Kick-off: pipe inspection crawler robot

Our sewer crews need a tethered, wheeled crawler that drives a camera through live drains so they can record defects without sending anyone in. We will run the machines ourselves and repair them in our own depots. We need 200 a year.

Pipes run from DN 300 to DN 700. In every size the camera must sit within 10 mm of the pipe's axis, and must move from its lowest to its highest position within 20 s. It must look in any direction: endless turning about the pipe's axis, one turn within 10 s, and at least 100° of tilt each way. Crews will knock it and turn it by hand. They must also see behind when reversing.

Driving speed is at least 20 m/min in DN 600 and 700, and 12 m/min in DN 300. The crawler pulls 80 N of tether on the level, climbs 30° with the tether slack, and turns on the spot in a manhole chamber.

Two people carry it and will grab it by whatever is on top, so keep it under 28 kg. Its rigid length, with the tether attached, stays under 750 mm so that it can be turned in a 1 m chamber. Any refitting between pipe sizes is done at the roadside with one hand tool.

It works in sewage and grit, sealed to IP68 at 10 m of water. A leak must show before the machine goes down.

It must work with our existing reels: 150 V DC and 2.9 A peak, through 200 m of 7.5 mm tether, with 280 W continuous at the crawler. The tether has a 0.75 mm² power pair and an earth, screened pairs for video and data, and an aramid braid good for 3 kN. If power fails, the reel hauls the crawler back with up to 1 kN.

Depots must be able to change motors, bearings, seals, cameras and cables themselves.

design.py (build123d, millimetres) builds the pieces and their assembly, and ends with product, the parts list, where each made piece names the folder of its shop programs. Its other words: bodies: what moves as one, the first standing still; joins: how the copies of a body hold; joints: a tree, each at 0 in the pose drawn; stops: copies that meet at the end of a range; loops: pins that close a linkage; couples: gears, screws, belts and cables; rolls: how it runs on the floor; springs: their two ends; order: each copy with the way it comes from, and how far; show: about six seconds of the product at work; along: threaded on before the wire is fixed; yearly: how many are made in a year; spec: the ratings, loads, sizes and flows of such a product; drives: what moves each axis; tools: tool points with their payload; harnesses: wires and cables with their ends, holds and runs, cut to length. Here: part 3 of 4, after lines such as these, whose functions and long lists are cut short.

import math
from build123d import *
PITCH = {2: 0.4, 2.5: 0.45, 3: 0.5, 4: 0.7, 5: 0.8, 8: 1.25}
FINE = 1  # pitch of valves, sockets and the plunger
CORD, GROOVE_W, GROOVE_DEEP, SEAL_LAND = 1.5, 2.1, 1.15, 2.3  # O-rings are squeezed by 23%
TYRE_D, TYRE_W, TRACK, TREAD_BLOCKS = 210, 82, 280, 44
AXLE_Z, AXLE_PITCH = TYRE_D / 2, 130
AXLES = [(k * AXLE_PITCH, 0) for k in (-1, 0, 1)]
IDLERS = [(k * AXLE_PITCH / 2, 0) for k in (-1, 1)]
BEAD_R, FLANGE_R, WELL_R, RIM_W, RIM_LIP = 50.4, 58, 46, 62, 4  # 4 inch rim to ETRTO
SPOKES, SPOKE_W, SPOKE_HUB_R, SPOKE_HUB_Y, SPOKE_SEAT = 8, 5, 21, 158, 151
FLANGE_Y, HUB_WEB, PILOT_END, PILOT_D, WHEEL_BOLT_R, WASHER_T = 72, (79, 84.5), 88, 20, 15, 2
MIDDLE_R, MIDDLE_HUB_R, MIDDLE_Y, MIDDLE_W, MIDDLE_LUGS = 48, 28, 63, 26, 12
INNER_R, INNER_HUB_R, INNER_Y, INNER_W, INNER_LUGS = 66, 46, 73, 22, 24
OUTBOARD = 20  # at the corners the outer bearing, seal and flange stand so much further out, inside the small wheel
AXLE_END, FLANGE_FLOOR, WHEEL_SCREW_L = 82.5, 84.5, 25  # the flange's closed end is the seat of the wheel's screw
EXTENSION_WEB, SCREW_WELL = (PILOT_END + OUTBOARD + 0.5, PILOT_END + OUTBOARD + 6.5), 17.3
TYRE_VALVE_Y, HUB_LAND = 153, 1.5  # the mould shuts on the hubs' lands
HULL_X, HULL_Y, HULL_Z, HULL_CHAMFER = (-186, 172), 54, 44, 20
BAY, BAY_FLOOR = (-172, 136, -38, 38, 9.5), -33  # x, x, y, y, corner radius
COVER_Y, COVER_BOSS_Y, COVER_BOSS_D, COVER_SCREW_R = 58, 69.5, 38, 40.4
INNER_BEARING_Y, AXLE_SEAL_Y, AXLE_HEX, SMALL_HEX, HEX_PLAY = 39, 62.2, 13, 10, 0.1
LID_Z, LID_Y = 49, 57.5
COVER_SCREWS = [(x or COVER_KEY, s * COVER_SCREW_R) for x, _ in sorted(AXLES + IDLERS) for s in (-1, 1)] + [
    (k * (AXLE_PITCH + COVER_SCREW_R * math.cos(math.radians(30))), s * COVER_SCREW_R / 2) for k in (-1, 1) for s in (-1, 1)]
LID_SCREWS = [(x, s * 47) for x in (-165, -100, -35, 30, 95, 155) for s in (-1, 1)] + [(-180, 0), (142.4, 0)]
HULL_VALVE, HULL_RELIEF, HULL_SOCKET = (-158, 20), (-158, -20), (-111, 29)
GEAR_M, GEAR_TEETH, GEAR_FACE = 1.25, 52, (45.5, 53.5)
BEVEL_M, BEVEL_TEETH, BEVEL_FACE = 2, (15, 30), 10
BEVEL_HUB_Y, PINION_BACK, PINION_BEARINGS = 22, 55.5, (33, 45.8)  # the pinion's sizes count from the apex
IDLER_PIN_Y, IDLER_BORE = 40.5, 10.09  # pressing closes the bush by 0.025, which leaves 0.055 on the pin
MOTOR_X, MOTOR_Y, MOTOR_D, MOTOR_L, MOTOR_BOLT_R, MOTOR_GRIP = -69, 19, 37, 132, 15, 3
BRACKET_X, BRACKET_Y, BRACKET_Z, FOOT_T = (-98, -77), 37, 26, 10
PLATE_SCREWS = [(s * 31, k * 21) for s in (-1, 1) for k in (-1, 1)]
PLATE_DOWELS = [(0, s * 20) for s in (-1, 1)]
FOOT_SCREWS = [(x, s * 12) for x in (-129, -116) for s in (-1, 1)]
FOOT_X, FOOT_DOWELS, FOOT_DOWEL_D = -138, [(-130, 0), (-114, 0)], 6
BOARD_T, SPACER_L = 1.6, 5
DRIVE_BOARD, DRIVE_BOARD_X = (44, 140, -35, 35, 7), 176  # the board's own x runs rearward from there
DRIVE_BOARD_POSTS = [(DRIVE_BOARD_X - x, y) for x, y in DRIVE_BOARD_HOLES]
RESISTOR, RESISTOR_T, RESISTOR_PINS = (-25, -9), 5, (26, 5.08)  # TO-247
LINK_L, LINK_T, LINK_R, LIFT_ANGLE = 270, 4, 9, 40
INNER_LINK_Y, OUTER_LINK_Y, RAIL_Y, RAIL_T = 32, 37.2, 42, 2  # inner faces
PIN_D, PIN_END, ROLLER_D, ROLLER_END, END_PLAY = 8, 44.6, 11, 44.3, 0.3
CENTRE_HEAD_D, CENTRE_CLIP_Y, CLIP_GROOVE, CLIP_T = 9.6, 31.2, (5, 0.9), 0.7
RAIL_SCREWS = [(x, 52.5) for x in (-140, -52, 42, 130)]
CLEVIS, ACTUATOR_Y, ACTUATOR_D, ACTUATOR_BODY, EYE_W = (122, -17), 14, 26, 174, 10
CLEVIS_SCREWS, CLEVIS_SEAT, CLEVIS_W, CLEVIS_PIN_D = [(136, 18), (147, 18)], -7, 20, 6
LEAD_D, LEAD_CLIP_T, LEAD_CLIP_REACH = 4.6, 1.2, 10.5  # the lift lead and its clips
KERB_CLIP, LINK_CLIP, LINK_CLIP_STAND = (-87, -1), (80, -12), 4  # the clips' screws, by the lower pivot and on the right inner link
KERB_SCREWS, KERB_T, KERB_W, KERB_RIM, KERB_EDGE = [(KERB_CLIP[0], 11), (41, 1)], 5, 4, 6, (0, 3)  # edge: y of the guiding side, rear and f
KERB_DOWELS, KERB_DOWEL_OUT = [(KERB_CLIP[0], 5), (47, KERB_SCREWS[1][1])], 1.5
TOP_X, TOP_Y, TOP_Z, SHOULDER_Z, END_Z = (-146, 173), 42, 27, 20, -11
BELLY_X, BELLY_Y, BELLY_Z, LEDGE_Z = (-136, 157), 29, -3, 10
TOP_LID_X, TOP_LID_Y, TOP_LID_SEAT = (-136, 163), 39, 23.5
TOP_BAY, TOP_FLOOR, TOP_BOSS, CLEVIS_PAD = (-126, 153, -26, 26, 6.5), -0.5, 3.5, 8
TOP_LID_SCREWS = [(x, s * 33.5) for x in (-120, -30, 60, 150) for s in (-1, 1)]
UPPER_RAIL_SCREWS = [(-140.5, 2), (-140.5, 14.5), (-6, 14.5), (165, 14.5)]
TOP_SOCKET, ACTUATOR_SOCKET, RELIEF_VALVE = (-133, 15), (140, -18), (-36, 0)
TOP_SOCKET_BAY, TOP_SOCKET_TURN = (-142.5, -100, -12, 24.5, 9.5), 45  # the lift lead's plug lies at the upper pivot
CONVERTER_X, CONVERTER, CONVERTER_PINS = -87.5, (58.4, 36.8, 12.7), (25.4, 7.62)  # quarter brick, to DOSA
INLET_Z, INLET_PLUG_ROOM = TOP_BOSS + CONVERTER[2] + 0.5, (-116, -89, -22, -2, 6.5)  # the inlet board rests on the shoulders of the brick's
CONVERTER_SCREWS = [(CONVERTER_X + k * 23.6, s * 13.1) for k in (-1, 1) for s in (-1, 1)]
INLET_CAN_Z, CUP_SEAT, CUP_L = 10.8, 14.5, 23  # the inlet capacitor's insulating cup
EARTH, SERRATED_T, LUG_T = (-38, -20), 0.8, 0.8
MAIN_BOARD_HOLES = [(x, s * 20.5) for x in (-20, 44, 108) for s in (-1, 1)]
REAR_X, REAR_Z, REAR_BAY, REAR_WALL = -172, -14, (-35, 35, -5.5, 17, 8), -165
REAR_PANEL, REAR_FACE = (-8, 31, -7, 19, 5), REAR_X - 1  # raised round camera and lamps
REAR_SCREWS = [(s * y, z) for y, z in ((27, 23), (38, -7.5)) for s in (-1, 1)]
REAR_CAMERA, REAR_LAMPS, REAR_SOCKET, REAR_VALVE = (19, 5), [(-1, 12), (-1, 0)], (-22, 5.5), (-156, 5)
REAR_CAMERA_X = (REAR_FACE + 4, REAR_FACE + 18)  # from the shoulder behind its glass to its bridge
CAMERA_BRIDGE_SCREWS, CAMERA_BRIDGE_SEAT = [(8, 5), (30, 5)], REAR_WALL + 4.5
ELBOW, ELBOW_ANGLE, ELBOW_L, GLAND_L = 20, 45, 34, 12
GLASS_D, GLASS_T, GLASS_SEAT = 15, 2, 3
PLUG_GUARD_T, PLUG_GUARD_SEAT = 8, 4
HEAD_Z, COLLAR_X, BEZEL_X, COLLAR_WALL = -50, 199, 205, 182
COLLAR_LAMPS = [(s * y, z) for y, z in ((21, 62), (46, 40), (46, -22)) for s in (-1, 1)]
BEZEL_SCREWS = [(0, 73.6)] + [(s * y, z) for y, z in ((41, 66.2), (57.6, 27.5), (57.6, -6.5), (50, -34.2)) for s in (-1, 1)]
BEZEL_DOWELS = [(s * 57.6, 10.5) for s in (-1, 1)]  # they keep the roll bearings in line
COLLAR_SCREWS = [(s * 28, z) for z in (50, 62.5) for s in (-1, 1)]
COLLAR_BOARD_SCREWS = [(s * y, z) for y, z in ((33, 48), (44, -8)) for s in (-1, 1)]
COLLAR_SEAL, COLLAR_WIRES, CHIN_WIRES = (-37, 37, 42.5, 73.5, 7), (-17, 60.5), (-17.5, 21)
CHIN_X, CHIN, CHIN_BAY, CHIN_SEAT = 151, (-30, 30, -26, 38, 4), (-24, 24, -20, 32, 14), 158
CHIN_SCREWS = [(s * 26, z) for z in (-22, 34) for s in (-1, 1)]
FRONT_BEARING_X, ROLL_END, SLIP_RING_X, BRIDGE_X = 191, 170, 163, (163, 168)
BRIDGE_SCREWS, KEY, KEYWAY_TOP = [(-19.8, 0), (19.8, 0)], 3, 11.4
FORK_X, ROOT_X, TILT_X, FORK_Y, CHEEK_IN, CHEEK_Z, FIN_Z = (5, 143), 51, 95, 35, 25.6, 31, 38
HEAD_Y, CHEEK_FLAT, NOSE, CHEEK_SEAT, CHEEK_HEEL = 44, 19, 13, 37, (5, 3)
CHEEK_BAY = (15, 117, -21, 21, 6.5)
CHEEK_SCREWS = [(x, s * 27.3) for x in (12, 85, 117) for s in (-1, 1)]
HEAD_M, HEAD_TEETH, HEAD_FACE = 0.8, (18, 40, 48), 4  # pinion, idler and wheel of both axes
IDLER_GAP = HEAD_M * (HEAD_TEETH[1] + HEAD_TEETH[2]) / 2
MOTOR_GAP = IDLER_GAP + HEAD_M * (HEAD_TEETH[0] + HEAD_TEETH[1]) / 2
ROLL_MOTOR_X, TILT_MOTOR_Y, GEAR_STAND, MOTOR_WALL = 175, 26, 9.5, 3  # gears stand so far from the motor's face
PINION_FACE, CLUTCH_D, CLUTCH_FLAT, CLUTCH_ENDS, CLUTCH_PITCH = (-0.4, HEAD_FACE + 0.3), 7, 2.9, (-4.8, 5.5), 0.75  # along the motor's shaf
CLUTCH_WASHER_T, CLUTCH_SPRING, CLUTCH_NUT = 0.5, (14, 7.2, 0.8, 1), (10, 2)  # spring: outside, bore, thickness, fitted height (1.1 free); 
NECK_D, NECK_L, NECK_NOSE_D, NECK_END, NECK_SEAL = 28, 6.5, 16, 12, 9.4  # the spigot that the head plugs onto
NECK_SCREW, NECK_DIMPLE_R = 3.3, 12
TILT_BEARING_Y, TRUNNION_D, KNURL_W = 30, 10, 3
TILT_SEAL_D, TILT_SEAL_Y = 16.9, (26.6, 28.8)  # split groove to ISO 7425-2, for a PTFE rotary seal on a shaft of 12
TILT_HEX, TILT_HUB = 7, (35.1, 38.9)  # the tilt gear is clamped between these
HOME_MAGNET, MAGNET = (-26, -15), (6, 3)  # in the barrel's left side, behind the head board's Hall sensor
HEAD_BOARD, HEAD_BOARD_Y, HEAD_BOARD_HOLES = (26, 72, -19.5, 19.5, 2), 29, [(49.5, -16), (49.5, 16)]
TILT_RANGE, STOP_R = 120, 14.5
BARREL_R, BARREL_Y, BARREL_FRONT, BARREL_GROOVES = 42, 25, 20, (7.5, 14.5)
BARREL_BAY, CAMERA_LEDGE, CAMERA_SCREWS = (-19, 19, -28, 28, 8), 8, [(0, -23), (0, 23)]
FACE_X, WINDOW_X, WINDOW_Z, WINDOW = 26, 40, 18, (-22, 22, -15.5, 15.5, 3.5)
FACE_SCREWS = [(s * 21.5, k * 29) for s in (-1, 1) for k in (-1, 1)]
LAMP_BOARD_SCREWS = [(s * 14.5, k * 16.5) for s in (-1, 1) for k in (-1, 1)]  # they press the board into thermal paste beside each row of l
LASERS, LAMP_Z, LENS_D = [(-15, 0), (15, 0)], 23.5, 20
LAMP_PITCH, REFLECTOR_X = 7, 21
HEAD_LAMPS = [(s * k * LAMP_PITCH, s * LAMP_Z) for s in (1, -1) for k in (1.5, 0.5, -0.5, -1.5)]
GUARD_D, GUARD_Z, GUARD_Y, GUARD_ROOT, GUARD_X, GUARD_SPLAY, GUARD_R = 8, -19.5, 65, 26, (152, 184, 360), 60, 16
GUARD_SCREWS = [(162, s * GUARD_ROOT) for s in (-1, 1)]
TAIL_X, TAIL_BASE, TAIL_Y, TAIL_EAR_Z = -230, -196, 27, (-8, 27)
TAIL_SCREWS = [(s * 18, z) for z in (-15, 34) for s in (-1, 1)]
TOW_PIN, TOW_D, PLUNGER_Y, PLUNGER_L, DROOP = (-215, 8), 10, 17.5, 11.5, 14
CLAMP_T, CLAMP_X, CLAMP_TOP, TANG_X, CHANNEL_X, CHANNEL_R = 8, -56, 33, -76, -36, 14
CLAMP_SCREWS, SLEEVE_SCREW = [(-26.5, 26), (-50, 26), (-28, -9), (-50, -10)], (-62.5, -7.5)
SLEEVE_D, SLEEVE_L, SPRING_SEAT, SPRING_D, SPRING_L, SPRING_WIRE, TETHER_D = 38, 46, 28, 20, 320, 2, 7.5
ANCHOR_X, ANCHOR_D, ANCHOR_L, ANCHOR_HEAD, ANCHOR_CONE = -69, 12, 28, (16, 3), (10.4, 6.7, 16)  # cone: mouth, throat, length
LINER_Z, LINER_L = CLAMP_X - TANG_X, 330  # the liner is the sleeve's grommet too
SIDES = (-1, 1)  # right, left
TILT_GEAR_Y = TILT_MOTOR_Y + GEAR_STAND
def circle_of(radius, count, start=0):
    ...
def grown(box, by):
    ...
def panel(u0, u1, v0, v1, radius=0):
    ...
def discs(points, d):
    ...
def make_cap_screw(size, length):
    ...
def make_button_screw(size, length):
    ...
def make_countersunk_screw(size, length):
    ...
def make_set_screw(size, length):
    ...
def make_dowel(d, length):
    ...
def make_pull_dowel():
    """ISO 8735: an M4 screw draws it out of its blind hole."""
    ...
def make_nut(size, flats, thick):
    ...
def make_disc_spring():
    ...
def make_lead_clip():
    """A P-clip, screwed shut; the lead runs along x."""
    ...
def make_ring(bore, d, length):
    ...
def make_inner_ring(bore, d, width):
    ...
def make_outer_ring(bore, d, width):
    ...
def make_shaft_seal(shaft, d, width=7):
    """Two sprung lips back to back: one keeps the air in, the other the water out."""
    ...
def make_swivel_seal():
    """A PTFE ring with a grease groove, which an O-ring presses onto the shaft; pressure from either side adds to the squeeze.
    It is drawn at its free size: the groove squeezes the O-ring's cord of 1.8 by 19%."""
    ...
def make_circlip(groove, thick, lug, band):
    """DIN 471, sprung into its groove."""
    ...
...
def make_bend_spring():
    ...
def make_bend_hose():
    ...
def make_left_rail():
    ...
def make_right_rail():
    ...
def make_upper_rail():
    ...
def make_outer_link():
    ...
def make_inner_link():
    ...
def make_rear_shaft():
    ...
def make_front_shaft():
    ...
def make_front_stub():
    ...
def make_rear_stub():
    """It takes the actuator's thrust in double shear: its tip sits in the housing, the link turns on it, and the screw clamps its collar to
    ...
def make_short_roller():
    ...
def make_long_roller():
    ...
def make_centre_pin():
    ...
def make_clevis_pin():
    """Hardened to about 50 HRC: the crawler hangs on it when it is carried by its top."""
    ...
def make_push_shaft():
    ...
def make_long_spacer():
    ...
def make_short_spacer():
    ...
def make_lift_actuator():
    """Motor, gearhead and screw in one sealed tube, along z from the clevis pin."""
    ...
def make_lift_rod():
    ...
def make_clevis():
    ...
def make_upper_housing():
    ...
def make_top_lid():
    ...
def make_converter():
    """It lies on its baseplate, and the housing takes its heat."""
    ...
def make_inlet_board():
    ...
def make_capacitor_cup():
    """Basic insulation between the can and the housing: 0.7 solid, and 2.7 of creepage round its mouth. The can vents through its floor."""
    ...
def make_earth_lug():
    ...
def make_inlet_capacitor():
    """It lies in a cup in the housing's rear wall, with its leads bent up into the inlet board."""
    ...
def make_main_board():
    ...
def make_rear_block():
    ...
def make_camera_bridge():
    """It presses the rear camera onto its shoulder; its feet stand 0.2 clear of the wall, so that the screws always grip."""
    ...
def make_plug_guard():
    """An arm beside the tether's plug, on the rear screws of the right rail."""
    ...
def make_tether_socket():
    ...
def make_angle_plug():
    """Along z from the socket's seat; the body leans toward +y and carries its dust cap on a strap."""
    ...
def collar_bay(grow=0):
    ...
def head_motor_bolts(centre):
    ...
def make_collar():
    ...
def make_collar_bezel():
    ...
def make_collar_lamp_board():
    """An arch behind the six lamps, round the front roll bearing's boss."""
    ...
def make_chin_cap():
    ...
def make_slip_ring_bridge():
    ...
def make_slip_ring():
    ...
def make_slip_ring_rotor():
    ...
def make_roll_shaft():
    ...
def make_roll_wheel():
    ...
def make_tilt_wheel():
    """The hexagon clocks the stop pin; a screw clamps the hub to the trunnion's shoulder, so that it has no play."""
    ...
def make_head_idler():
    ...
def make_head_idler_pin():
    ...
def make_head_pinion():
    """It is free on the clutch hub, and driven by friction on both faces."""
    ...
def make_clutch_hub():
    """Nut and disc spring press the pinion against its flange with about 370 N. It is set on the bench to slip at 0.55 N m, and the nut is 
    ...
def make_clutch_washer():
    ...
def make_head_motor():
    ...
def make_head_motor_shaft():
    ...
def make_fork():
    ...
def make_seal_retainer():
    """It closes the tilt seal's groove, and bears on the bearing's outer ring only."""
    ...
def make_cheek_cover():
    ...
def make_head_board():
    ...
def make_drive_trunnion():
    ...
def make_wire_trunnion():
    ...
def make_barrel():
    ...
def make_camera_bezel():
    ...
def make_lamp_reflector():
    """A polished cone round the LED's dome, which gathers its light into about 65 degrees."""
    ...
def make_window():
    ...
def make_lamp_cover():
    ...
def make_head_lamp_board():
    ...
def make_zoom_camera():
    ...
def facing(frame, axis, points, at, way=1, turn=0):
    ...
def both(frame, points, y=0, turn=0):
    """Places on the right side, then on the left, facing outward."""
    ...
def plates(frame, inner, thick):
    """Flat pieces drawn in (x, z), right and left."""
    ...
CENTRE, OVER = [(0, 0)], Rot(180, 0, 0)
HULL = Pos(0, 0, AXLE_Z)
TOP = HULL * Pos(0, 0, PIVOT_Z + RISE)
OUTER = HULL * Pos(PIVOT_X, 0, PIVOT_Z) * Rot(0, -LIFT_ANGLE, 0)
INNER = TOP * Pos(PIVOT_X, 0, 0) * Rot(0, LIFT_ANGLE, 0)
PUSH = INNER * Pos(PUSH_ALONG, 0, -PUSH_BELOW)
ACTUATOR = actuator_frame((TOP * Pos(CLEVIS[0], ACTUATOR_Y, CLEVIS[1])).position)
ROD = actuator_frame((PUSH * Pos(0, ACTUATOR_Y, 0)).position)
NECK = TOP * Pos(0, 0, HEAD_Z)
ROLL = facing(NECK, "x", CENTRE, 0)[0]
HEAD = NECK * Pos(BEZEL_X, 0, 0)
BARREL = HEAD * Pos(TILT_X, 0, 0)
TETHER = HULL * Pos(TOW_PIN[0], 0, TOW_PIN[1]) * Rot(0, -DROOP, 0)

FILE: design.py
SLEEVE = TETHER * Pos(CLAMP_X, 0, 0) * Rot(0, -90, 0)
TETHER_SOCKET = facing(TOP, "x", [REAR_SOCKET], REAR_X, -1)[0]
PLUG_TAIL = TETHER_SOCKET * Pos(0, 0, ELBOW) * Rot(-ELBOW_ANGLE, 0, 0) * Pos(0, 0, ELBOW_L)
COIL = TETHER * Pos(CHANNEL_X, 0, CLAMP_TOP)
STATIONS = both(HULL, AXLES)  # right rear, middle, front, then the left ones
CORNERS = both(HULL, AXLES[::2])
HUBS = [place * Pos(0, 0, out) for place, out in zip(STATIONS, (OUTBOARD, 0, OUTBOARD) * 2)]
ANCHOR = SLEEVE * Pos(0, 0, CLAMP_X - ANCHOR_X)
MOTORS = facing(HULL, "x", [(s * MOTOR_Y, 0) for s in SIDES], MOTOR_X, -1)
PINIONS = [facing(HULL, "x", [(s * MOTOR_Y, 0)], -AXLE_PITCH, 1, (1 + s) * 90 / BEVEL_TEETH[0])[0] for s in SIDES]
LIFT_PINS = [place for frame in (OUTER, INNER) for place in both(frame, [(0, 0), (LINK_L, 0)])]
SOCKETS = [facing(HULL, "z", [HULL_SOCKET], LID_Z, 1, -90)[0], facing(TOP, "z", [TOP_SOCKET], BELLY_Z, -1, TOP_SOCKET_TURN)[0],
           facing(TOP, "z", [ACTUATOR_SOCKET], BELLY_Z, -1, 180)[0]]
PLUGS = [facing(place, "x", [(0, 7)], 7)[0] for place in SOCKETS]
HEAD_MOTORS = [facing(NECK, "x", [(0, MOTOR_GAP)], ROLL_MOTOR_X)[0], facing(BARREL, "y", [(-MOTOR_GAP, 0)], -TILT_MOTOR_Y, -1)[0]]
HEAD_PINIONS = [HEAD_MOTORS[0] * Rot(0, 0, 90), HEAD_MOTORS[1]]
HEAD_IDLERS = [facing(NECK, "x", [(0, IDLER_GAP)], ROLL_MOTOR_X + GEAR_STAND, 1, 180 / HEAD_TEETH[1])[0],
               facing(BARREL, "y", [(-IDLER_GAP, 0)], -TILT_GEAR_Y, -1, 180 / HEAD_TEETH[1])[0]]
WHEEL_SCREW_SEATS = both(HULL, AXLES[::2], EXTENSION_WEB[1]) + both(HULL, CENTRE, PILOT_END)
CLUTCHES = [place * Pos(0, 0, GEAR_STAND) for place in HEAD_PINIONS]
CLUTCH_SPRINGS = [place * Pos(0, 0, PINION_FACE[0] - CLUTCH_WASHER_T - CLUTCH_SPRING[3]) for place in CLUTCHES]
KERB = HULL * Pos(0, 0, LID_Z)
LEAD_CLIPS = [KERB * Pos(*KERB_CLIP, KERB_T + 2 * LEAD_CLIP_T) * Rot(0, 180, 0), facing(INNER, "y", [LINK_CLIP], LINK_CLIP_STAND - INNER_LINK_Y)[0]]
EARTH_LUG = TOP * Pos(*EARTH, CLEVIS_PAD + SERRATED_T)
RAIL_SCREW_SEATS = both(TOP, UPPER_RAIL_SCREWS, RAIL_Y + RAIL_T)
PIVOT_SEATS = [place * Pos(0, 0, end) for place, end in zip(LIFT_PINS, [PIN_END] * 4 + [RAIL_Y + RAIL_T, PIN_END] * 2)]
CENTRE_PINS = both(OUTER, [(LINK_L / 2, 0)], CENTRE_CLIP_Y)
CLEVIS_PIN = facing(TOP, "y", [CLEVIS], ACTUATOR_Y - CLEVIS_W / 2 - END_PLAY)[0]

if __name__ == "__main__":
    def at(places, piece):
        return [place * piece for place in places]

    assembly = Compound(children=[
        HULL * make_hull(),  # Hull-1
        *at(both(HULL, CENTRE), make_gear_cover()),  # Gear cover
        *at(both(HULL, CENTRE, HULL_Y - GROOVE_DEEP + CORD / 2), make_o_ring(gear_seal_line())),  # Gear cover O-ring
        *at(both(HULL, COVER_SCREWS, COVER_Y), make_button_screw(3, 10)),  # Gear cover screw
        HULL * make_hull_lid(),  # Hull lid-1
        HULL * Pos(0, 0, HULL_Z - GROOVE_DEEP + CORD / 2) * make_o_ring(panel(*grown(BAY, SEAL_LAND))),  # Hull O-ring-1
        *at(facing(HULL, "z", LID_SCREWS, LID_Z), make_countersunk_screw(3, 10)),  # Hull lid screw
        *at(facing(HULL, "z", [HULL_VALVE], LID_Z) + facing(TOP, "y", [REAR_VALVE], TOP_Y), make_fill_valve()),  # Fill valve
        *at(both(HULL, AXLES[:1]), make_drive_axle()),  # Drive axle
        *at(both(HULL, AXLES[2:]), make_axle()),  # Axle
        *at(both(HULL, CENTRE), make_middle_axle()),  # Middle axle
        *at(both(HULL, AXLES[::2], HULL_Y), make_axle_spacer()),  # Axle spacer
        *at(both(HULL, AXLES, INNER_BEARING_Y), make_inner_ring(12, 24, 6)),  # Hull bearing inner ring
        *at(both(HULL, AXLES, INNER_BEARING_Y), make_outer_ring(12, 24, 6)),  # Hull bearing outer ring
        *at([place * Pos(0, 0, HULL_Y) for place in HUBS], make_inner_ring(15, 28, 7)),  # Cover bearing inner ring
        *at([place * Pos(0, 0, HULL_Y) for place in HUBS], make_outer_ring(15, 28, 7)),  # Cover bearing outer ring
        *at([place * Pos(0, 0, AXLE_SEAL_Y + 7) * OVER for place in HUBS], make_shaft_seal(17, 30)),  # Axle seal
        *at(both(HULL, AXLES[1:], INNER_BEARING_Y - 1) + facing(BARREL, "y", CENTRE, FORK_Y), make_circlip(11.5, 1, 3.3, 1.8)),  # Bearing circlip
        *at(both(HULL, AXLES[:1], BEVEL_HUB_Y - 1), make_circlip(9.6, 1, 3.3, 1.8)),  # Gear circlip
        *at(STATIONS, make_axle_gear()),  # Axle gear
        *at(both(HULL, IDLERS, 0, 180 / GEAR_TEETH), make_idler_gear()),  # Idler gear
        *at(both(HULL, IDLERS), make_idler_bush()),  # Idler bush
        *at(both(HULL, IDLERS, IDLER_PIN_Y), make_dowel(10, 16)),  # Idler pin
        *at(both(HULL, AXLES[:1], MOTOR_Y), make_bevel_wheel()),  # Bevel wheel
        *at(PINIONS, make_bevel_pinion()),  # Bevel pinion
        *at([place * Pos(0, 0, z) for place in PINIONS for z in PINION_BEARINGS], make_inner_ring(20, 32, 7)),  # Pinion bearing inner ring
        *at([place * Pos(0, 0, z) for place in PINIONS for z in PINION_BEARINGS], make_outer_ring(20, 32, 7)),  # Pinion bearing outer ring

        *at([place * Pos(0, 0, PINION_BEARINGS[0] + 7) for place in PINIONS], make_pinion_spacer()),  # Pinion spacer
        *at([place * Pos(0, 0, PINION_BEARINGS[1] + 7) for place in PINIONS], make_circlip(19, 1.2, 4, 2.6)),  # Pinion circlip
        *at(MOTORS, make_drive_motor()),  # Drive motor
        *at([place * Pos(0, 0, AXLE_PITCH + MOTOR_X) * OVER for place in PINIONS], make_drive_motor_shaft()),  # Drive motor shaft
        HULL * make_motor_bracket(),  # Motor bracket-1
        HULL * make_motor_plate(),  # Motor plate-1
        *at(facing(HULL, "x", motor_bolts(), MOTOR_X - MOTOR_GRIP, -1), make_cap_screw(3, 8)),  # Motor screw
        *at(facing(HULL, "z", FOOT_SCREWS, BAY_FLOOR + FOOT_T) + facing(HULL, "x", PLATE_SCREWS, MOTOR_X), make_cap_screw(4, 16)),  # Bracket screw
        *at(facing(HULL, "z", FOOT_DOWELS, BAY_FLOOR - 5.5), make_pull_dowel()),  # Pull dowel
        *at(facing(HULL, "x", PLATE_DOWELS, BRACKET_X[1] - 5.5), make_dowel(4, 12)),  # Bracket dowel
        HULL * Pos(DRIVE_BOARD_X, 0, BAY_FLOOR + SPACER_L) * Rot(0, 0, 180) * make_drive_board(),  # Drive board-1
        *at(facing(HULL, "z", DRIVE_BOARD_POSTS, BAY_FLOOR), make_ring(3.2, 6, SPACER_L)),  # Board spacer
        *at(facing(HULL, "z", DRIVE_BOARD_POSTS, BAY_FLOOR + SPACER_L + BOARD_T), make_cap_screw(3, 12)),  # Drive board screw
        HULL * Pos(*RESISTOR, BAY_FLOOR) * make_brake_resistor(),  # Brake resistor-1
        HULL * Pos(*RESISTOR, BAY_FLOOR + RESISTOR_T) * make_button_screw(3, 10),  # Resistor screw-1
        *at(HUBS, make_wheel_flange()),  # Wheel flange
        *at(both(HULL, CENTRE), make_middle_hub()),  # Middle hub
        *at(both(HULL, CENTRE, MIDDLE_Y), make_middle_tyre()),  # Middle tyre
        *at(CORNERS, make_inner_hub()),  # Inner hub
        *at(both(HULL, AXLES[::2], INNER_Y), make_inner_tyre()),  # Inner tyre
        *at([spot for place in HUBS for spot in facing(place, "z", circle_of(WHEEL_BOLT_R, 4, 45), HUB_WEB[1])], make_cap_screw(4, 12)),  # Hub screw
        *at(CORNERS, make_wheel_extension()),  # Wheel extension
        *at(CORNERS, make_rim()),  # Rim
        *at(CORNERS, make_spoked_flange()),  # Spoked flange
        *at(both(HULL, AXLES[::2], TRACK / 2), make_tyre()),  # Tyre
        *at([facing(place, "y", [(0, TYRE_VALVE_Y)], WELL_R - 0.36, -1)[0] for place in CORNERS], make_tyre_valve()),  # Tyre valve
        *at([spot for place in CORNERS for spot in facing(place, "z", circle_of(WHEEL_BOLT_R, 4, 45), SPOKE_SEAT)], make_cap_screw(4, 20)),  # Rim screw
        *at(WHEEL_SCREW_SEATS, make_ring(8.7, 16.6, WASHER_T)),  # Wheel washer
        *at([place * Pos(0, 0, WASHER_T) for place in WHEEL_SCREW_SEATS[:4]], make_cap_screw(8, WHEEL_SCREW_L)),  # Wheel screw
        *at([place * Pos(0, 0, WASHER_T) for place in WHEEL_SCREW_SEATS[4:]], make_cap_screw(8, WHEEL_SCREW_L)),  # Middle wheel screw
        HULL * Pos(0, 0, GUARD_Z) * make_front_guard(),  # Front guard-1
        *at(facing(HULL, "z", GUARD_SCREWS, GUARD_Z + GUARD_D / 2 + 10), make_cap_screw(4, 10)),  # Guard screw
        HULL * make_tail_block(),  # Tail block-1
        *at(facing(HULL, "x", TAIL_SCREWS, TAIL_BASE + 2, -1), make_cap_screw(5, 16)),  # Tail screw
        facing(HULL, "y", [TOW_PIN], 0)[0] * make_tow_pin(),  # Tow pin-1
        HULL * Pos(TOW_PIN[0], PLUNGER_Y, TAIL_EAR_Z[1]) * make_lock_plunger(),  # Lock plunger-1
        TETHER * make_left_tether_clamp(),  # Left tether clamp-1
        TETHER * make_right_tether_clamp(),  # Right tether clamp-1
        *at(facing(TETHER, "y", CLAMP_SCREWS, CLAMP_T - 3), make_cap_screw(3, 12)),  # Clamp screw
        ANCHOR * make_tether_anchor(),  # Tether anchor-1
        ANCHOR * make_anchor_potting(),  # Anchor potting-1
        TETHER * make_splice_potting(),  # Splice potting-1
        COIL * make_coiled_lead(COIL.inverse() * PLUG_TAIL),  # Coiled lead-1
        COIL * make_lead_boot(),  # Lead boot-1
        SLEEVE * make_tether_sleeve(),  # Tether sleeve-1
        facing(TETHER, "y", [SLEEVE_SCREW], 15)[0] * make_cap_screw(4, 20),  # Sleeve screw-1
        SLEEVE * Pos(0, 0, SPRING_SEAT) * make_bend_spring(),  # Bend guard-1
        SLEEVE * Pos(0, 0, LINER_Z) * make_bend_hose(),  # Bend guard liner-1
        HULL * make_right_rail(),  # Right rail-1
        HULL * make_left_rail(),  # Left rail-1
        *at(facing(HULL, "z", [(x, s * y) for s in SIDES for x, y in RAIL_SCREWS], LID_Z + RAIL_T), make_button_screw(4, 6)),  # Rail screw
        *at(plates(OUTER, OUTER_LINK_Y, LINK_T), make_outer_link()),  # Outer link
        *at(plates(INNER, INNER_LINK_Y, LINK_T), make_inner_link()),  # Inner link
        LIFT_PINS[0] * make_rear_shaft(),  # Rear shaft-1
        LIFT_PINS[5] * make_front_shaft(),  # Front shaft-1
        *at(both(OUTER, [(LINK_L, 0)]), make_front_stub()),  # Front stub pin
        *at(both(INNER, CENTRE), make_rear_stub()),  # Rear stub pin
        *at(LIFT_PINS[:4], make_short_roller()),  # Short roller
        *at(LIFT_PINS[5::2], make_long_roller()),  # Long roller
        *at(PIVOT_SEATS, make_ring(5.3, 15, 1)),  # Pivot washer
        *at([place * Pos(0, 0, 1) for place in PIVOT_SEATS], make_button_screw(5, 8)),  # Pivot screw, thread lock
        *at(CENTRE_PINS, make_centre_pin()),  # Centre pin
        *at(both(INNER, [(LINK_L / 2, 0)], INNER_LINK_Y + LINK_T), make_centre_bush()),  # Centre bush
        *at(both(INNER, CENTRE, INNER_LINK_Y + LINK_T), make_centre_bush()),  # Pivot bush
        facing(PUSH, "y", CENTRE, 0)[0] * make_push_shaft(),  # Push shaft-1
        facing(PUSH, "y", CENTRE, -INNER_LINK_Y)[0] * make_long_spacer(),  # Long spacer-1
        facing(PUSH, "y", CENTRE, INNER_LINK_Y, -1)[0] * make_short_spacer(),  # Short spacer-1
        ACTUATOR * make_lift_actuator(),  # Lift actuator-1
        ROD * make_lift_rod(),  # Lift actuator rod-1
        TOP * make_clevis(),  # Clevis-1
        *at(facing(TOP, "z", CLEVIS_SCREWS, CLEVIS_SEAT, -1), make_cap_screw(4, 10)),  # Clevis screw
        CLEVIS_PIN * make_clevis_pin(),  # Clevis pin-1
        *at([place * Pos(0, 0, -CLIP_T) * Rot(0, 0, -90) for place in (*CENTRE_PINS, CLEVIS_PIN)], make_e_clip()),  # Pin clip
        *at(SOCKETS[:2], make_bulkhead_socket()),  # Bulkhead socket
        *at(PLUGS[:2], make_lead_plug()),  # Lead plug
        *at(LEAD_CLIPS, make_lead_clip()),  # Lead clip
        KERB * make_lead_kerb(),  # Lead kerb-1
        *at(facing(KERB, "z", KERB_DOWELS, -KERB_DOWEL_OUT), make_dowel(3, 6)),  # Kerb dowel
        *at(facing(HULL, "z", KERB_SCREWS, HULL_Z, -1), make_button_screw(4, 10)),  # Sealing screw
        LEAD_CLIPS[0] * OVER * make_button_screw(4, 6),  # Kerb clip screw, thread lock-1
        LEAD_CLIPS[1] * OVER * make_ring(4.3, 8, LINK_CLIP_STAND),  # Lead clip spacer-1
        LEAD_CLIPS[1] * Pos(0, 0, 2 * LEAD_CLIP_T) * make_button_screw(4, 10),  # Lead clip screw, thread lock-1
        SOCKETS[2] * make_bulkhead_socket(),  # Actuator socket-1
        PLUGS[2] * make_lead_plug(),  # Actuator plug-1
        TOP * make_upper_housing(),  # Upper housing-1
        *at(plates(TOP, RAIL_Y, RAIL_T), make_upper_rail()),  # Upper rail
        *at(RAIL_SCREW_SEATS[2:], make_button_screw(4, 8)),  # Upper rail screw
        TOP * Pos(0, -RAIL_Y - RAIL_T, 0) * make_plug_guard(),  # Plug guard-1
        *at([place * Pos(0, 0, PLUG_GUARD_SEAT) for place in RAIL_SCREW_SEATS[:2]], make_cap_screw(4, 12)),  # Plug guard screw
        TOP * make_top_lid(),  # Top lid-1
        *at(facing(TOP, "z", [RELIEF_VALVE], TOP_Z) + facing(HULL, "z", [HULL_RELIEF], LID_Z), make_relief_valve()),  # Relief valve
        TOP * Pos(0, 0, SHOULDER_Z + GROOVE_DEEP - CORD / 2) * make_o_ring(panel(*grown(TOP_BAY, SEAL_LAND))),  # Top lid O-ring-1
        *at(facing(TOP, "z", TOP_LID_SCREWS, TOP_LID_SEAT), make_button_screw(3, 8)),  # Top lid screw
        TOP * Pos(0, 0, TOP_BOSS) * make_converter(),  # Converter-1
        *at(facing(TOP, "z", CONVERTER_SCREWS, TOP_BOSS + CONVERTER[2]), make_button_screw(3, 16)),  # Converter screw
        TOP * Pos(0, 0, INLET_Z) * make_inlet_board(),  # Inlet board-1
        TOP * make_inlet_capacitor(),  # Inlet capacitor-1
        facing(TOP, "x", [(0, INLET_CAN_Z)], TOP_X[0])[0] * make_capacitor_cup(),  # Capacitor cup-1
        TOP * Pos(*EARTH, CLEVIS_PAD) * make_ring(4.3, 8, SERRATED_T),  # Earth washer-1
        EARTH_LUG * make_earth_lug(),  # Earth lug-1
        EARTH_LUG * Pos(0, 0, LUG_T) * make_button_screw(4, 8),  # Earth screw-1
        TOP * Pos(0, 0, TOP_BOSS) * make_main_board(),  # Main board-1
        *at(facing(TOP, "z", MAIN_BOARD_HOLES, TOP_BOSS + BOARD_T) + facing(HEAD, "y", HEAD_BOARD_HOLES, HEAD_BOARD_Y + BOARD_T), make_cap_screw(2.5, 5)),  # Board screw
        TOP * make_rear_block(),  # Rear block-1
        facing(TOP, "x", CENTRE, TOP_X[0] - GROOVE_DEEP + CORD / 2)[0] * make_o_ring(panel(*grown(REAR_BAY, SEAL_LAND))),  # Rear block O-ring-1
        *at(facing(TOP, "x", REAR_SCREWS, REAR_WALL), make_ring(3.2, 6, SERRATED_T)),  # Bonding washer
        *at(facing(TOP, "x", REAR_SCREWS, REAR_WALL, -1), make_cap_screw(3, 25)),  # Rear block screw
        facing(TOP, "x", [REAR_CAMERA], REAR_CAMERA_X[0])[0] * make_ring(0, 12, REAR_CAMERA_X[1] - REAR_CAMERA_X[0]),  # Rear camera-1
        TOP * make_camera_bridge(),  # Camera bridge-1
        *at(facing(TOP, "x", REAR_LAMPS, REAR_FACE + 1.5), make_ring(0, 8, 10)),  # Rear lamp
        TETHER_SOCKET * make_tether_socket(),  # Tether socket-1
        TETHER_SOCKET * make_angle_plug(),  # Tether plug-1
        *at(facing(NECK, "x", COLLAR_LAMPS, BEZEL_X - GLASS_SEAT) + facing(TOP, "x", [REAR_CAMERA], REAR_FACE + GLASS_SEAT, -1), make_ring(0, GLASS_D, GLASS_T)),  # Port glass
        NECK * make_collar(),  # Collar-1
        ROLL * Pos(0, 0, TOP_X[1] + GROOVE_DEEP - CORD / 2) * make_o_ring(panel(*COLLAR_SEAL)),  # Collar O-ring-1
        *at(facing(NECK, "x", COLLAR_SCREWS, COLLAR_WALL), make_cap_screw(4, 16)),  # Collar screw
        *at(facing(NECK, "x", BEZEL_DOWELS, COLLAR_X - 3.5), make_dowel(3, 6)),  # Bezel dowel
        NECK * make_collar_bezel(),  # Collar bezel-1
        ROLL * Pos(0, 0, COLLAR_X - GROOVE_DEEP + CORD / 2) * make_o_ring(collar_bay(2)),  # Bezel O-ring-1
        *at(facing(NECK, "x", BEZEL_SCREWS, BEZEL_X - 2.5) + facing(BARREL, "x", FACE_SCREWS, FACE_X - 2.5), make_cap_screw(2.5, 8)),  # Bezel screw
        ROLL * Pos(0, 0, COLLAR_X - BOARD_T) * make_collar_lamp_board(),  # Collar lamp board-1
        *at(facing(NECK, "x", COLLAR_BOARD_SCREWS, COLLAR_X - BOARD_T, -1) + facing(BARREL, "x", LAMP_BOARD_SCREWS, BARREL_FRONT - BOARD_T, -1), make_cap_screw(2, 5)),  # Lamp board screw
        NECK * make_chin_cap(),  # Chin cap-1
        ROLL * Pos(0, 0, TOP_X[1] - GROOVE_DEEP + CORD / 2) * make_o_ring(panel(*grown(CHIN_BAY, SEAL_LAND))),  # Chin O-ring-1
        *at(facing(NECK, "x", CHIN_SCREWS, CHIN_SEAT, -1), make_cap_screw(3, 20)),  # Chin screw
        NECK * make_slip_ring_bridge(),  # Slip ring bridge-1
        *at(facing(NECK, "x", BRIDGE_SCREWS, TOP_X[1] - 3.5, -1) + facing(TOP, "x", CAMERA_BRIDGE_SCREWS, CAMERA_BRIDGE_SEAT), make_cap_screw(2.5, 8)),  # Bridge screw
        ROLL * Pos(0, 0, SLIP_RING_X) * make_slip_ring(),  # Slip ring-1
        ROLL * Pos(0, 0, SLIP_RING_X) * make_slip_ring_rotor(),  # Slip ring rotor-1
        ROLL * make_roll_shaft(),  # Roll shaft-1
        *at([ROLL * Pos(0, 0, x) for x in (TOP_X[1], FRONT_BEARING_X)], make_inner_ring(20, 32, 7)),  # Roll bearing inner ring
        *at([ROLL * Pos(0, 0, x) for x in (TOP_X[1], FRONT_BEARING_X)], make_outer_ring(20, 32, 7)),  # Roll bearing outer ring
        ROLL * Pos(0, 0, BEZEL_X) * OVER * make_shaft_seal(22, 35),  # Roll seal-1
        ROLL * Pos(0, 0, TOP_X[1] - 1.2) * make_circlip(19, 1.2, 4, 2.6),  # Roll circlip-1
        NECK * Pos((TOP_X[1] + 7 + FRONT_BEARING_X) / 2, 0, 8.2) * make_key(),  # Roll key-1
        ROLL * Rot(0, 0, 90) * make_roll_wheel(),  # Roll gear-1
        facing(BARREL, "y", CENTRE, -TILT_GEAR_Y, -1)[0] * make_tilt_wheel(),  # Tilt gear-1
        facing(BARREL, "y", CENTRE, -TILT_HUB[1], -1)[0] * make_button_screw(5, 8),  # Tilt gear screw, thread lock-1
        *at(HEAD_IDLERS, make_head_idler()),  # Head idler gear
        *at(HEAD_IDLERS, make_head_idler_pin()),  # Head idler pin
        *at(CLUTCHES, make_head_pinion()),  # Head pinion
        *at(CLUTCHES, make_clutch_hub()),  # Clutch hub
        *at([place * Pos(0, 0, CLUTCH_SPRING[3]) for place in CLUTCH_SPRINGS], make_clutch_washer()),  # Clutch washer
        *at(CLUTCH_SPRINGS, make_disc_spring()),  # Clutch spring
        *at([place * Pos(0, 0, -CLUTCH_NUT[1]) for place in CLUTCH_SPRINGS], make_nut(CLUTCH_D, *CLUTCH_NUT)),  # Clutch nut, thread lock
        *at(HEAD_MOTORS, make_head_motor()),  # Head motor
        *at(HEAD_PINIONS, make_head_motor_shaft()),  # Head motor shaft
        *at([spot for place in HEAD_MOTORS for spot in facing(place, "z", head_motor_bolts((0, 0)), MOTOR_WALL)], make_cap_screw(2, 6)),  # Head motor screw
        HEAD * make_fork(),  # Fork-1
        facing(HEAD, "x", CENTRE, FORK_X[0] + NECK_SEAL)[0] * make_o_ring(discs(CENTRE, NECK_NOSE_D - 2 * GROOVE_DEEP + CORD)),  # Neck O-ring-1
        *at([facing(HEAD, "z", [(FORK_X[0] + NECK_SCREW, 0)], s * (NECK_DIMPLE_R + 11.68), s)[0] for s in SIDES], make_set_screw(4, 12)),  # Neck screw
        *at(both(HEAD, CENTRE), make_cheek_cover()),  # Cheek cover
        *at(both(HEAD, CENTRE, FORK_Y - GROOVE_DEEP + CORD / 2), make_o_ring(panel(*grown(CHEEK_BAY, SEAL_LAND)))),  # Cheek O-ring
        *at(both(HEAD, CHEEK_SCREWS, CHEEK_SEAT), make_cap_screw(2.5, 8)),  # Cheek screw
        facing(HEAD, "y", CENTRE, HEAD_BOARD_Y)[0] * make_head_board(),  # Head board-1
        facing(BARREL, "y", CENTRE, 0, -1)[0] * make_drive_trunnion(),  # Drive trunnion-1
        facing(BARREL, "y", CENTRE, 0)[0] * make_wire_trunnion(),  # Wire trunnion-1
        *at(both(BARREL, CENTRE, TILT_SEAL_Y[0]), make_swivel_seal()),  # Tilt seal
        *at(both(BARREL, CENTRE), make_seal_retainer()),  # Seal retainer
        *at(both(BARREL, CENTRE, TILT_BEARING_Y), make_inner_ring(12, 21, 5)),  # Tilt bearing inner ring
        *at(both(BARREL, CENTRE, TILT_BEARING_Y), make_outer_ring(12, 21, 5)),  # Tilt bearing outer ring
        facing(BARREL, "y", [(-STOP_R, 0)], 2 - FORK_Y, -1)[0] * make_dowel(3, 6),  # Tilt stop pin-1
        BARREL * make_barrel(),  # Camera barrel-1
        facing(BARREL, "y", [HOME_MAGNET], BARREL_Y - MAGNET[1] - 0.5)[0] * make_ring(0, *MAGNET),  # Home magnet-1
        BARREL * make_camera_bezel(),  # Camera bezel-1
        facing(BARREL, "x", CENTRE, BARREL_FRONT - GROOVE_DEEP + CORD / 2)[0] * make_o_ring(panel(*grown(BARREL_BAY, SEAL_LAND))),  # Barrel O-ring-1
        facing(BARREL, "x", CENTRE, WINDOW_X - GLASS_T)[0] * make_window(),  # Window-1
        *at([BARREL * Rot(90 * s, 0, 0) for s in SIDES], make_lamp_cover()),  # Lamp cover
        *at(facing(BARREL, "x", HEAD_LAMPS, REFLECTOR_X), make_lamp_reflector()),  # Lamp reflector
        facing(BARREL, "x", CENTRE, BARREL_FRONT - BOARD_T)[0] * make_head_lamp_board(),  # Head lamp board-1
        *at(facing(BARREL, "x", LASERS, BARREL_FRONT), make_ring(0, 5.1, 15)),  # Laser
        BARREL * make_zoom_camera(),  # Zoom camera-1
        *at(facing(BARREL, "x", CAMERA_SCREWS, CAMERA_LEDGE + 2), make_cap_screw(2.5, 8)),  # Camera screw
    ])


# ---------------------------------------------------------------- the product

def point(frame, x=0, y=0, z=0):
    return [round(v, 3) for v in (frame * Pos(x, y, z)).position]


def way(frame, x, y, z):
    return [round(v, 5) for v in ((frame * Pos(x, y, z)).position - frame.position).normalized()]


def run(name, first, last=0):
    """The names of copies first to last, or of the first so many."""
    return [f"{name}-{k}" for k in (range(first, last + 1) if last else range(1, first + 1))]


def share(name, k, count):
    """The k-th set of count copies."""
    return run(name, count * (k - 1) + 1, count * k)


def rings(name, k):
    return [f"{name} bearing inner ring-{k}", f"{name} bearing outer ring-{k}"]


def put(copies, side=None, travel=40):
    return {"put": [copies] if isinstance(copies, str) else copies, **({"from": side, "travel": travel} if side else {})}


def group(name, steps, side, travel=40):
    return [{"group": name, "steps": steps}, put("@" + name, side, travel)]


def stud(d, length):
    return [{"male": True, "d": d, "pitch": FINE, "from": [0, 0, 0], "to": [0, 0, -length]}]


def tapped(points, size, depth):
    return [{"male": False, "d": size, "pitch": PITCH[size], "from": [x, y, 0], "to": [x, y, -depth]} for x, y in points]


def unit(name, material, finish, grams, **more):
    return {"bought": name, "material": material, "finish": finish, "grams": grams, **more}


AHEAD, BEHIND, LEFT, RIGHT, ABOVE, BELOW = [1, 0, 0], [-1, 0, 0], [0, 1, 0], [0, -1, 0], [0, 0, 1], [0, 0, -1]
HANDS = ((1, "right", RIGHT), (2, "left", LEFT))
WHEELS = [f"{side} {place} wheel" for side in ("right", "left") for place in ("rear", "middle", "front")]
AXLE_OF = {1: "Drive axle-1", 2: "Middle axle-1", 3: "Axle-1", 4: "Drive axle-2", 5: "Middle axle-2", 6: "Axle-2"}  # by station
CLIP_OF = {station: f"Bearing circlip-{k}" for k, station in enumerate((2, 3, 5, 6), 1)}
SOCKET_OF = {1: "Bulkhead socket-1", 2: "Bulkhead socket-2", 3: "Actuator socket-1"}
CORNER_OF, MIDDLE_OF = {1: 1, 3: 2, 4: 3, 6: 4}, {2: 1, 5: 2}
PIVOT_ENDS = "Pivot washer", "Pivot screw, thread lock"
CLUTCH_STACK = "Clutch hub", "Head pinion", "Clutch washer", "Clutch spring", "Clutch nut, thread lock"
IDLER_NAMES = [f"{side} {place} idler" for side in ("right", "left") for place in ("rear", "front")]

MADE = {
    ("aluminium 6061-T6", "aluminium"): [
        "Hull", "Gear cover", "Hull lid", "Motor bracket", "Middle hub", "Wheel extension", "Spoked flange", "Tail block", "Left tether clamp",
        "Right tether clamp", "Tether sleeve", "Clevis", "Upper housing", "Top lid", "Rear block", "Collar", "Collar bezel", "Chin cap",
        "Slip ring bridge", "Fork", "Cheek cover", "Camera barrel", "Motor plate", "Plug guard"],
    ("aluminium 6061-T6", "black anodised aluminium"): ["Inner hub", "Rim", "Camera bezel"],
    ("stainless steel 303", "stainless steel"): [
        "Wheel flange", "Tow pin", "Rear shaft", "Front shaft", "Front stub pin", "Rear stub pin", "Centre pin", "Push shaft",
        "Head idler pin", "Axle spacer", "Pinion spacer", "Tether anchor"],
    ("stainless steel 420", "stainless steel"): ["Axle", "Middle axle", "Drive axle", "Roll shaft", "Drive trunnion", "Wire trunnion", "Clevis pin"],
    ("stainless steel 304", "stainless steel"): ["Front guard", "Left rail", "Right rail", "Upper rail", "Outer link", "Inner link"],
    ("stainless steel 304", "polished stainless steel"): ["Bend guard"],
    ("alloy steel 42CrMo4", "steel"): ["Axle gear", "Idler gear"],
    ("phosphor bronze", "bronze"): ["Idler bush", "Short roller", "Long roller", "Head idler gear"],
    ("brass C360", "brass"): ["Roll gear", "Tilt gear", "Head pinion"],
    ("acetal (POM)", "black plastic"): ["Long spacer", "Short spacer", "Camera bridge"],
    ("acrylic", "clear"): ["Lamp cover"],
    ("rubber NBR", "black rubber"): ["Middle tyre", "Inner tyre"],
    ("FR4", "green"): ["Drive board", "Main board", "Head board", "Inlet board"],
    ("FR4", "white"): ["Collar lamp board", "Head lamp board"],
    ("aluminium 6061-T6", "polished aluminium"): ["Lamp reflector"],
    ("stainless steel 303", "bright stainless steel"): ["Clutch hub", "Seal retainer"],
    ("stainless spring steel 301", "stainless steel"): ["Clutch washer"],
    ("phenolic laminate", "brown plastic"): ["Capacitor cup"],
    ("stainless steel 304", "bright stainless steel"): ["Lead kerb"]}
STANDARD = {  # screws and pins are A2 stainless; screws without a lock washer go in with removable thread lock
    "ISO7380 M3x8": ["Top lid screw"], "ISO7380 M3x10": ["Gear cover screw", "Resistor screw"], "ISO7380 M3x16": ["Converter screw"],
    "ISO7380 M4x8": ["Upper rail screw", "Earth screw"], "ISO7380 M5x8": ["Pivot screw, thread lock", "Tilt gear screw, thread lock"],
    "ISO7380 M4x6": ["Rail screw", "Kerb clip screw, thread lock"], "ISO7380 M4x10": ["Lead clip screw, thread lock"], "MAGNET 6x3": ["Home magnet"],
    "ISO10642 M3x10": ["Hull lid screw"], "ISO4026 M4x12": ["Neck screw"],
    "ISO4762 M2x5": ["Lamp board screw"], "ISO4762 M2x6": ["Head motor screw"], "ISO4762 M2.5x5": ["Board screw"],
    "ISO4762 M2.5x8": ["Bezel screw", "Bridge screw", "Cheek screw", "Camera screw"], "ISO4762 M3x8": ["Motor screw"],
    "ISO4762 M3x12": ["Drive board screw", "Clamp screw"], "ISO4762 M3x20": ["Chin screw"], "ISO4762 M3x25": ["Rear block screw"],
    "ISO4762 M4x10": ["Clevis screw", "Guard screw"], "ISO4762 M4x12": ["Hub screw", "Plug guard screw"], "ISO4762 M4x16": ["Collar screw", "Bracket screw"],
    "ISO4762 M4x20": ["Rim screw", "Sleeve screw"], "ISO4762 M5x16": ["Tail screw"],
    "ISO4762 M8x25": ["Middle wheel screw", "Wheel screw"],
    "ISO2338 3x6": ["Tilt stop pin", "Bezel dowel", "Kerb dowel"], "ISO2338 4x12": ["Bracket dowel"],
    **{f"BEARING {size}": [f"{name} bearing {ring} ring" for name in names for ring in ("inner", "outer")]
       for size, *names in ((6901, "Hull"), (6902, "Cover"), (6804, "Pinion", "Roll"), (6801, "Tilt"))}}
O_RINGS = {"Gear cover": 237, "Hull": 242, "Top lid": 210, "Rear block": 57, "Collar": 61, "Bezel": 120, "Chin": 59, "Neck": 13.5, "Cheek": 91, "Barrel": 58}
DRIVE_MOTOR = "planetary gear motor 37 mm, 48 V, 80 W, 83:1, 85 rpm, 7.5 N m, encoder"
HEAD_MOTOR = "planetary gear motor 16 mm, 12 V, 3 W, 400:1, 20 rpm, 0.4 N m, encoder"
LIFT_ACTUATOR = "tubular electric linear actuator 12 V, 15 W, 1200 N, 3 mm/s, stroke 50, self-locking, static load 3000 N, potentiometer, IP68"
SLIP_RING = "capsule slip ring 12.5 mm, 8 ways, 2 A"
LEAD_PINS = "hybrid to IEC 63171-6, 2 power and 2 data pins, 60 V, 8 A", "5 pins, B-coded, 30 V, 3 A"
TETHER_CONNECTOR = "sealed circular connector M16x1, 7 pins and earth, 250 V, 5 A, IP68, with angled plug and cap"
PIECES = {
    **{name: {"folder": name.lower().replace(" ", "_"), "material": material, "finish": finish} for (material, finish), names in MADE.items() for name in names},
    **{name: {"bought": size, "finish": "stainless steel"} for size, names in STANDARD.items() for name in names},
    **{f"{name} O-ring": unit(f"O-ring {bore} x {CORD} NBR 70", "rubber NBR", "black rubber", round(0.007 * (bore + CORD), 2)) for name, bore in O_RINGS.items()},
    "Axle seal": unit("rotary shaft seal 17 x 30 x 7, type DC, two sprung lips, nbr", "rubber", "black rubber", 7.4),
    "Roll seal": unit("rotary shaft seal 22 x 35 x 7, type DC, two sprung lips, nbr", "rubber", "black rubber", 9),
    "Tilt seal": unit("double-acting rotary glide seal 12 x 16.9 x 2.2, ISO 7425-2, carbon-filled PTFE ring with nbr O-ring, 200 bar", "PTFE and rubber NBR", "black rubber", 0.3),
    "Idler pin": unit("hardened dowel pin 10 m6 x 16, steel, DIN 6325", "bearing steel 100Cr6, hardened", "bright steel", 9.7),
    "Pull dowel": unit("hardened dowel pin with internal thread M4 and air flat, 6 m6 x 16, ISO 8735", "bearing steel 100Cr6, hardened", "bright steel", 3),
    "Clutch spring": unit("disc spring DIN 2093 A, 14 x 7.2 x 0.8, 797 N", "spring steel 51CrV4", "phosphated, dark grey", 0.7),
    "Clutch nut, thread lock": unit("thin panel nut M7x0.75, hexagon 10, 2 thick, brass", "brass", "nickel", 0.8,
                                    threads=[{"male": False, "d": CLUTCH_D, "pitch": CLUTCH_PITCH, "from": [0, 0, 0], "to": [0, 0, CLUTCH_NUT[1]]}]),
    "Lead clip": unit("nylon P-clip 4.6 mm, 10 wide, M4, black", "pa6", "black plastic", 0.6, flexible=True),
    "Lead clip spacer": unit("spacer sleeve 4.3 x 8 x 4, stainless", "stainless steel 304", "stainless steel", 1.1),
    "Sealing screw": unit("self-sealing button screw M4x10 with an nbr O-ring under its head, stainless", "stainless steel 304", "stainless steel", 1.4,
                          threads=[{"male": True, "d": 4, "pitch": PITCH[4], "from": [0, 0, 0], "to": [0, 0, -10]}]),
    "Bearing circlip": unit("shaft circlip DIN 471 12 x 1, groove 11.5 x 1.1", "spring steel", "blackened spring steel", 0.5, flexible=True),
    "Gear circlip": unit("shaft circlip DIN 471 10 x 1, groove 9.6 x 1.1", "spring steel", "blackened spring steel", 0.4, flexible=True),
    **{f"{name} circlip": unit("shaft circlip DIN 471 20 x 1.2, groove 19 x 1.3", "spring steel", "blackened spring steel", 1.3, flexible=True) for name in ("Roll", "Pinion")},
    "Pin clip": {"bought": "DIN6799 5", "finish": "stainless steel", "flexible": True},
    "Roll key": unit("parallel key DIN6885 A 3 x 3 x 10, steel C45", "steel C45", "bright steel", 0.66),
    "Wheel washer": unit("wedge-lock washer pair M8, 8.7 x 16.6 x 2, stainless", "stainless steel 316", "stainless steel", 2.2),
    "Earth washer": unit("serrated lock washer DIN 6798 A 4.3, stainless", "stainless steel 304", "stainless steel", 0.14),
    "Earth lug": unit("bare ring terminal 1 mm2, M4, DIN 46234", "copper", "tin", 0.6),
    "Bonding washer": unit("serrated lock washer DIN 6798 A 3.2, stainless", "stainless steel 304", "stainless steel", 0.06),
    "Pivot washer": unit("large washer ISO7093 M5, 15 x 1, stainless steel", "stainless steel 304", "stainless steel", 1.2),
    **{name: unit("flanged plain bush 8 x 10 x 5.5, flange 15, plastic", "filled pa6 with solid lubricant", "dark grey plastic", 0.37) for name in ("Centre bush", "Pivot bush")},
    "Board spacer": unit("spacer sleeve 3.2 x 6 x 5, aluminium", "aluminium", "aluminium", 0.3),
    "Bevel wheel": unit("stock bevel gear module 2, 30 teeth, hardened, hexagon bore 10", "steel C45", "blackened steel", 140),  # the shop has no bevel generator
    "Bevel pinion": unit("stock bevel gear module 2, 15 teeth, hardened, bore 10 with keyway, long hub ground to 20 k5", "steel C45", "blackened steel", 74),
    "Brake resistor": unit("thick-film power resistor TO-247, 47 ohm, 100 W, insulated base", "ceramic and plastic", "black plastic", 3.5),
    "Drive motor": unit(DRIVE_MOTOR, "steel", "steel", 770, threads=tapped(circle_of(MOTOR_BOLT_R, 6, 30), 3, 6)),
    "Drive motor shaft": unit(DRIVE_MOTOR, "steel", "steel", 26),
    "Head motor": unit(HEAD_MOTOR, "steel", "steel", 56, threads=tapped(head_motor_bolts((0, 0)), 2, 4)),
    "Head motor shaft": unit(HEAD_MOTOR, "steel", "steel", 1.5),
    "Lift actuator": unit(LIFT_ACTUATOR, "aluminium and steel", "black paint", 340),
    "Lift actuator rod": unit(LIFT_ACTUATOR, "hard-chromed steel, bronze-lined eye", "chrome", 85),
    "Slip ring": unit(SLIP_RING, "plastic", "black plastic", 5),
    "Slip ring rotor": unit(SLIP_RING, "plastic", "black plastic", 1.5),
    **{name: unit(f"swivelling angled socket M8 on an M10x1 stud with O-ring, {pins}, IP68, with leads", "stainless steel 316", "stainless steel", 16,
                  threads=stud(10, 6) + [{"male": False, "d": 8, "pitch": FINE, "from": [7, 0, 7], "to": [0, 0, 7]}])
       for name, pins in zip(("Bulkhead socket", "Actuator socket"), LEAD_PINS)},
    **{name: unit(f"moulded cable plug M8, {pins}, IP68", "plastic", "black plastic", 4, threads=stud(8, 6)) for name, pins in zip(("Lead plug", "Actuator plug"), LEAD_PINS)},
    "Converter": unit("isolated DC/DC converter, quarter brick, 100-200 V in, 48 V 400 W out, short-circuit proof", "aluminium and plastic", "black plastic", 80),
    "Inlet capacitor": unit("electrolytic capacitor 68 uF 200 V, 12.5 x 20, 105 C", "aluminium", "black plastic", 4),
    "Tether socket": unit(TETHER_CONNECTOR, "stainless steel 316", "stainless steel", 25, threads=stud(16, 9)),
    "Tether plug": unit(TETHER_CONNECTOR, "PA6", "black plastic", 40),
    "Fill valve": unit("air fill valve M8x1 with sealing ring and hexagon cap, stainless", "stainless steel 316", "stainless steel", 7, threads=stud(8, 6)),
    "Relief valve": unit("pressure relief valve M8x1, 1 bar, with sealing ring and black cap", "stainless steel 316", "black plastic", 8, threads=stud(8, 6)),
    "Tyre": unit("pneumatic tyre 8x3.00-4, tubeless, block tread, 210 x 82", "rubber", "black rubber", 600),
    "Tyre valve": unit("screw-in tyre valve M8x1, sealant-coated, with 90 degree swivel elbow and cap", "stainless steel 316", "stainless steel", 14, threads=stud(8, 4)),
    "Lock plunger": unit("stainless index plunger M8x1, pin 4, with black knob", "stainless steel 303", "black plastic", 12, threads=stud(8, PLUNGER_L)),
    "Bend guard liner": unit("polyurethane tube 16 x 12, 330 long", "TPU", "#e8d8cc plastic", 35),
    "Anchor potting": unit("socketing resin, two-part epoxy", "epoxy", "black plastic", 0.7),
    "Coiled lead": unit("retractile coiled cable 6.5, 2x0.75 + earth + two screened twisted pairs, 300 V, four turns of 30", "polyurethane rubber", "orange plastic", 32),
    "Lead boot": unit("adhesive-lined bend relief boot for 6.5 mm cable", "rubber EPDM", "black rubber", 0.9),
    "Splice potting": unit("cable jointing resin, two-part polyurethane", "polyurethane resin", "black plastic", 7),
    "Port glass": unit("toughened glass disc 15 x 2", "glass", "clear", 0.9),
    "Window": unit("sapphire window 43.8 x 30.8 x 2", "glass", "clear", 10),
    "Zoom camera": unit("zoom camera module 10x, 1080p, analogue HD out, 12 V, 3.6 W", "steel and plastic", "black plastic", 80),
    "Rear camera": unit("bullet camera module 12 mm, 12 V, 1 W", "aluminium", "black plastic", 5),
    "Rear lamp": unit("sealed LED lamp module 8 mm, 12 V, 1 W", "aluminium", "#f4f0d0 plastic", 1.5),
    "Laser": unit("laser dot module 5 mm, 650 nm, 1 mW, 3.3 V, with solder pins", "brass", "brass", 1.5)}


def wheel_body(k):
    side, axle = (k + 2) // 3, AXLE_OF[k]
    copies = [axle, f"Axle gear-{k}", rings("Hull", k)[0], rings("Cover", k)[0], f"Wheel flange-{k}", *share("Hub screw", k, 4)]
    copies += [f"Bevel wheel-{side}", f"Gear circlip-{side}"] if k % 3 == 1 else [CLIP_OF[k]]
    if k in MIDDLE_OF:
        return copies + [f"{name}-{side}" for name in ("Middle hub", "Middle tyre", "Middle wheel screw")] + [f"Wheel washer-{4 + side}"]
    names = "Inner hub", "Inner tyre", "Wheel extension", "Rim", "Spoked flange", "Tyre", "Tyre valve", "Wheel washer", "Wheel screw", "Axle spacer"
    return copies + [f"{name}-{CORNER_OF[k]}" for name in names] + share("Rim screw", CORNER_OF[k], 4)


BODIES = {
    "hull": ["Hull-1"],
    **{name: wheel_body(k) for k, name in enumerate(WHEELS, 1)},
    **{name: [f"Idler gear-{k}", f"Idler bush-{k}"] for k, name in enumerate(IDLER_NAMES, 1)},
    **{f"{side} motor shaft": [f"Drive motor shaft-{k}", f"Bevel pinion-{k}", f"Pinion spacer-{k}", f"Pinion circlip-{k}", *share("Pinion bearing inner ring", k, 2)]
       for k, side, _ in HANDS},
    # Rollers, spacers and centre pins are free to turn, but count with their links
    "outer links": [*run("Outer link", 2), "Rear shaft-1", *run("Front stub pin", 2), *run("Centre pin", 2), *run("Pin clip", 2), *run("Short roller", 4),
                    *run("Pivot washer", 4), *run("Pivot screw, thread lock", 4)],
    "inner links": [*run("Inner link", 2), "Front shaft-1", *run("Pivot bush", 2), *run("Centre bush", 2), *run("Long roller", 2), "Push shaft-1",
                    "Long spacer-1", "Short spacer-1", "Lead clip-2", "Lead clip spacer-1", "Lead clip screw, thread lock-1", *[f"{name}-{k}" for name in PIVOT_ENDS for k in (6, 8)]],
    "upper housing": [
        *[f"{name}-1" for name in ("Upper housing", "Clevis", "Clevis pin", "Relief valve", "Top lid", "Top lid O-ring", "Main board", "Rear block",
                                   "Rear block O-ring", "Rear camera", "Camera bridge", "Tether socket", "Tether plug", "Collar", "Collar O-ring", "Collar bezel",
                                   "Bezel O-ring", "Collar lamp board", "Chin cap", "Chin O-ring", "Slip ring bridge", "Slip ring", "Roll seal",
                                   "Head motor", "Head idler pin", "Converter", "Earth washer", "Earth screw", "Actuator socket", "Actuator plug",
                                   "Inlet board", "Inlet capacitor", "Capacitor cup", "Earth lug", "Plug guard")],
        *run("Rear stub pin", 2), *[f"{name}-{k}" for name in PIVOT_ENDS for k in (5, 7)], *run("Bonding washer", 4),
        *run("Clevis screw", 2), *run("Upper rail", 2), *run("Upper rail screw", 6), *run("Plug guard screw", 2), *run("Top lid screw", 8), *run("Board screw", 6),
        *run("Rear block screw", 4), *run("Rear lamp", 2), *run("Port glass", 7), *run("Collar screw", 4), *run("Bezel screw", 9), *run("Lamp board screw", 4),
        *run("Chin screw", 4), *run("Bridge screw", 4), *run("Roll bearing outer ring", 2), *run("Head motor screw", 2), *run("Bezel dowel", 2),
        *run("Converter screw", 4), "Bulkhead socket-2", "Lead plug-2", "Pin clip-3", "Fill valve-2"],
    "actuator": ["Lift actuator-1"],
    "actuator rod": ["Lift actuator rod-1"],
    "fork": [*[f"{name}-1" for name in ("Fork", "Roll shaft", "Roll gear", "Roll key", "Roll circlip", "Slip ring rotor", "Neck O-ring", "Head board")],
             *run("Roll bearing inner ring", 2), *run("Neck screw", 2), *run("Cheek cover", 2), *run("Cheek O-ring", 2), *run("Cheek screw", 12),
             *run("Board screw", 7, 8), *run("Tilt bearing outer ring", 2), *run("Tilt seal", 2), *run("Seal retainer", 2), "Head motor-2", "Head idler pin-2",
             *run("Head motor screw", 3, 4)],
    "camera": [*[f"{name}-1" for name in ("Camera barrel", "Camera bezel", "Barrel O-ring", "Window", "Head lamp board", "Zoom camera", "Drive trunnion",
                                          "Wire trunnion", "Tilt gear", "Tilt gear screw, thread lock", "Tilt stop pin", "Home magnet")],
               *run("Lamp cover", 2), *run("Laser", 2), *run("Camera screw", 2), *run("Bezel screw", 10, 13), *run("Lamp board screw", 5, 8),
               *run("Tilt bearing inner ring", 2), "Bearing circlip-5", *run("Lamp reflector", len(HEAD_LAMPS))],
    **{f"{axis} idler": [f"Head idler gear-{k}"] for k, axis in enumerate(("roll", "tilt"), 1)},
    **{f"{axis} motor shaft": [f"{name}-{k}" for name in ("Head motor shaft", *CLUTCH_STACK)] for k, axis in enumerate(("roll", "tilt"), 1)}}
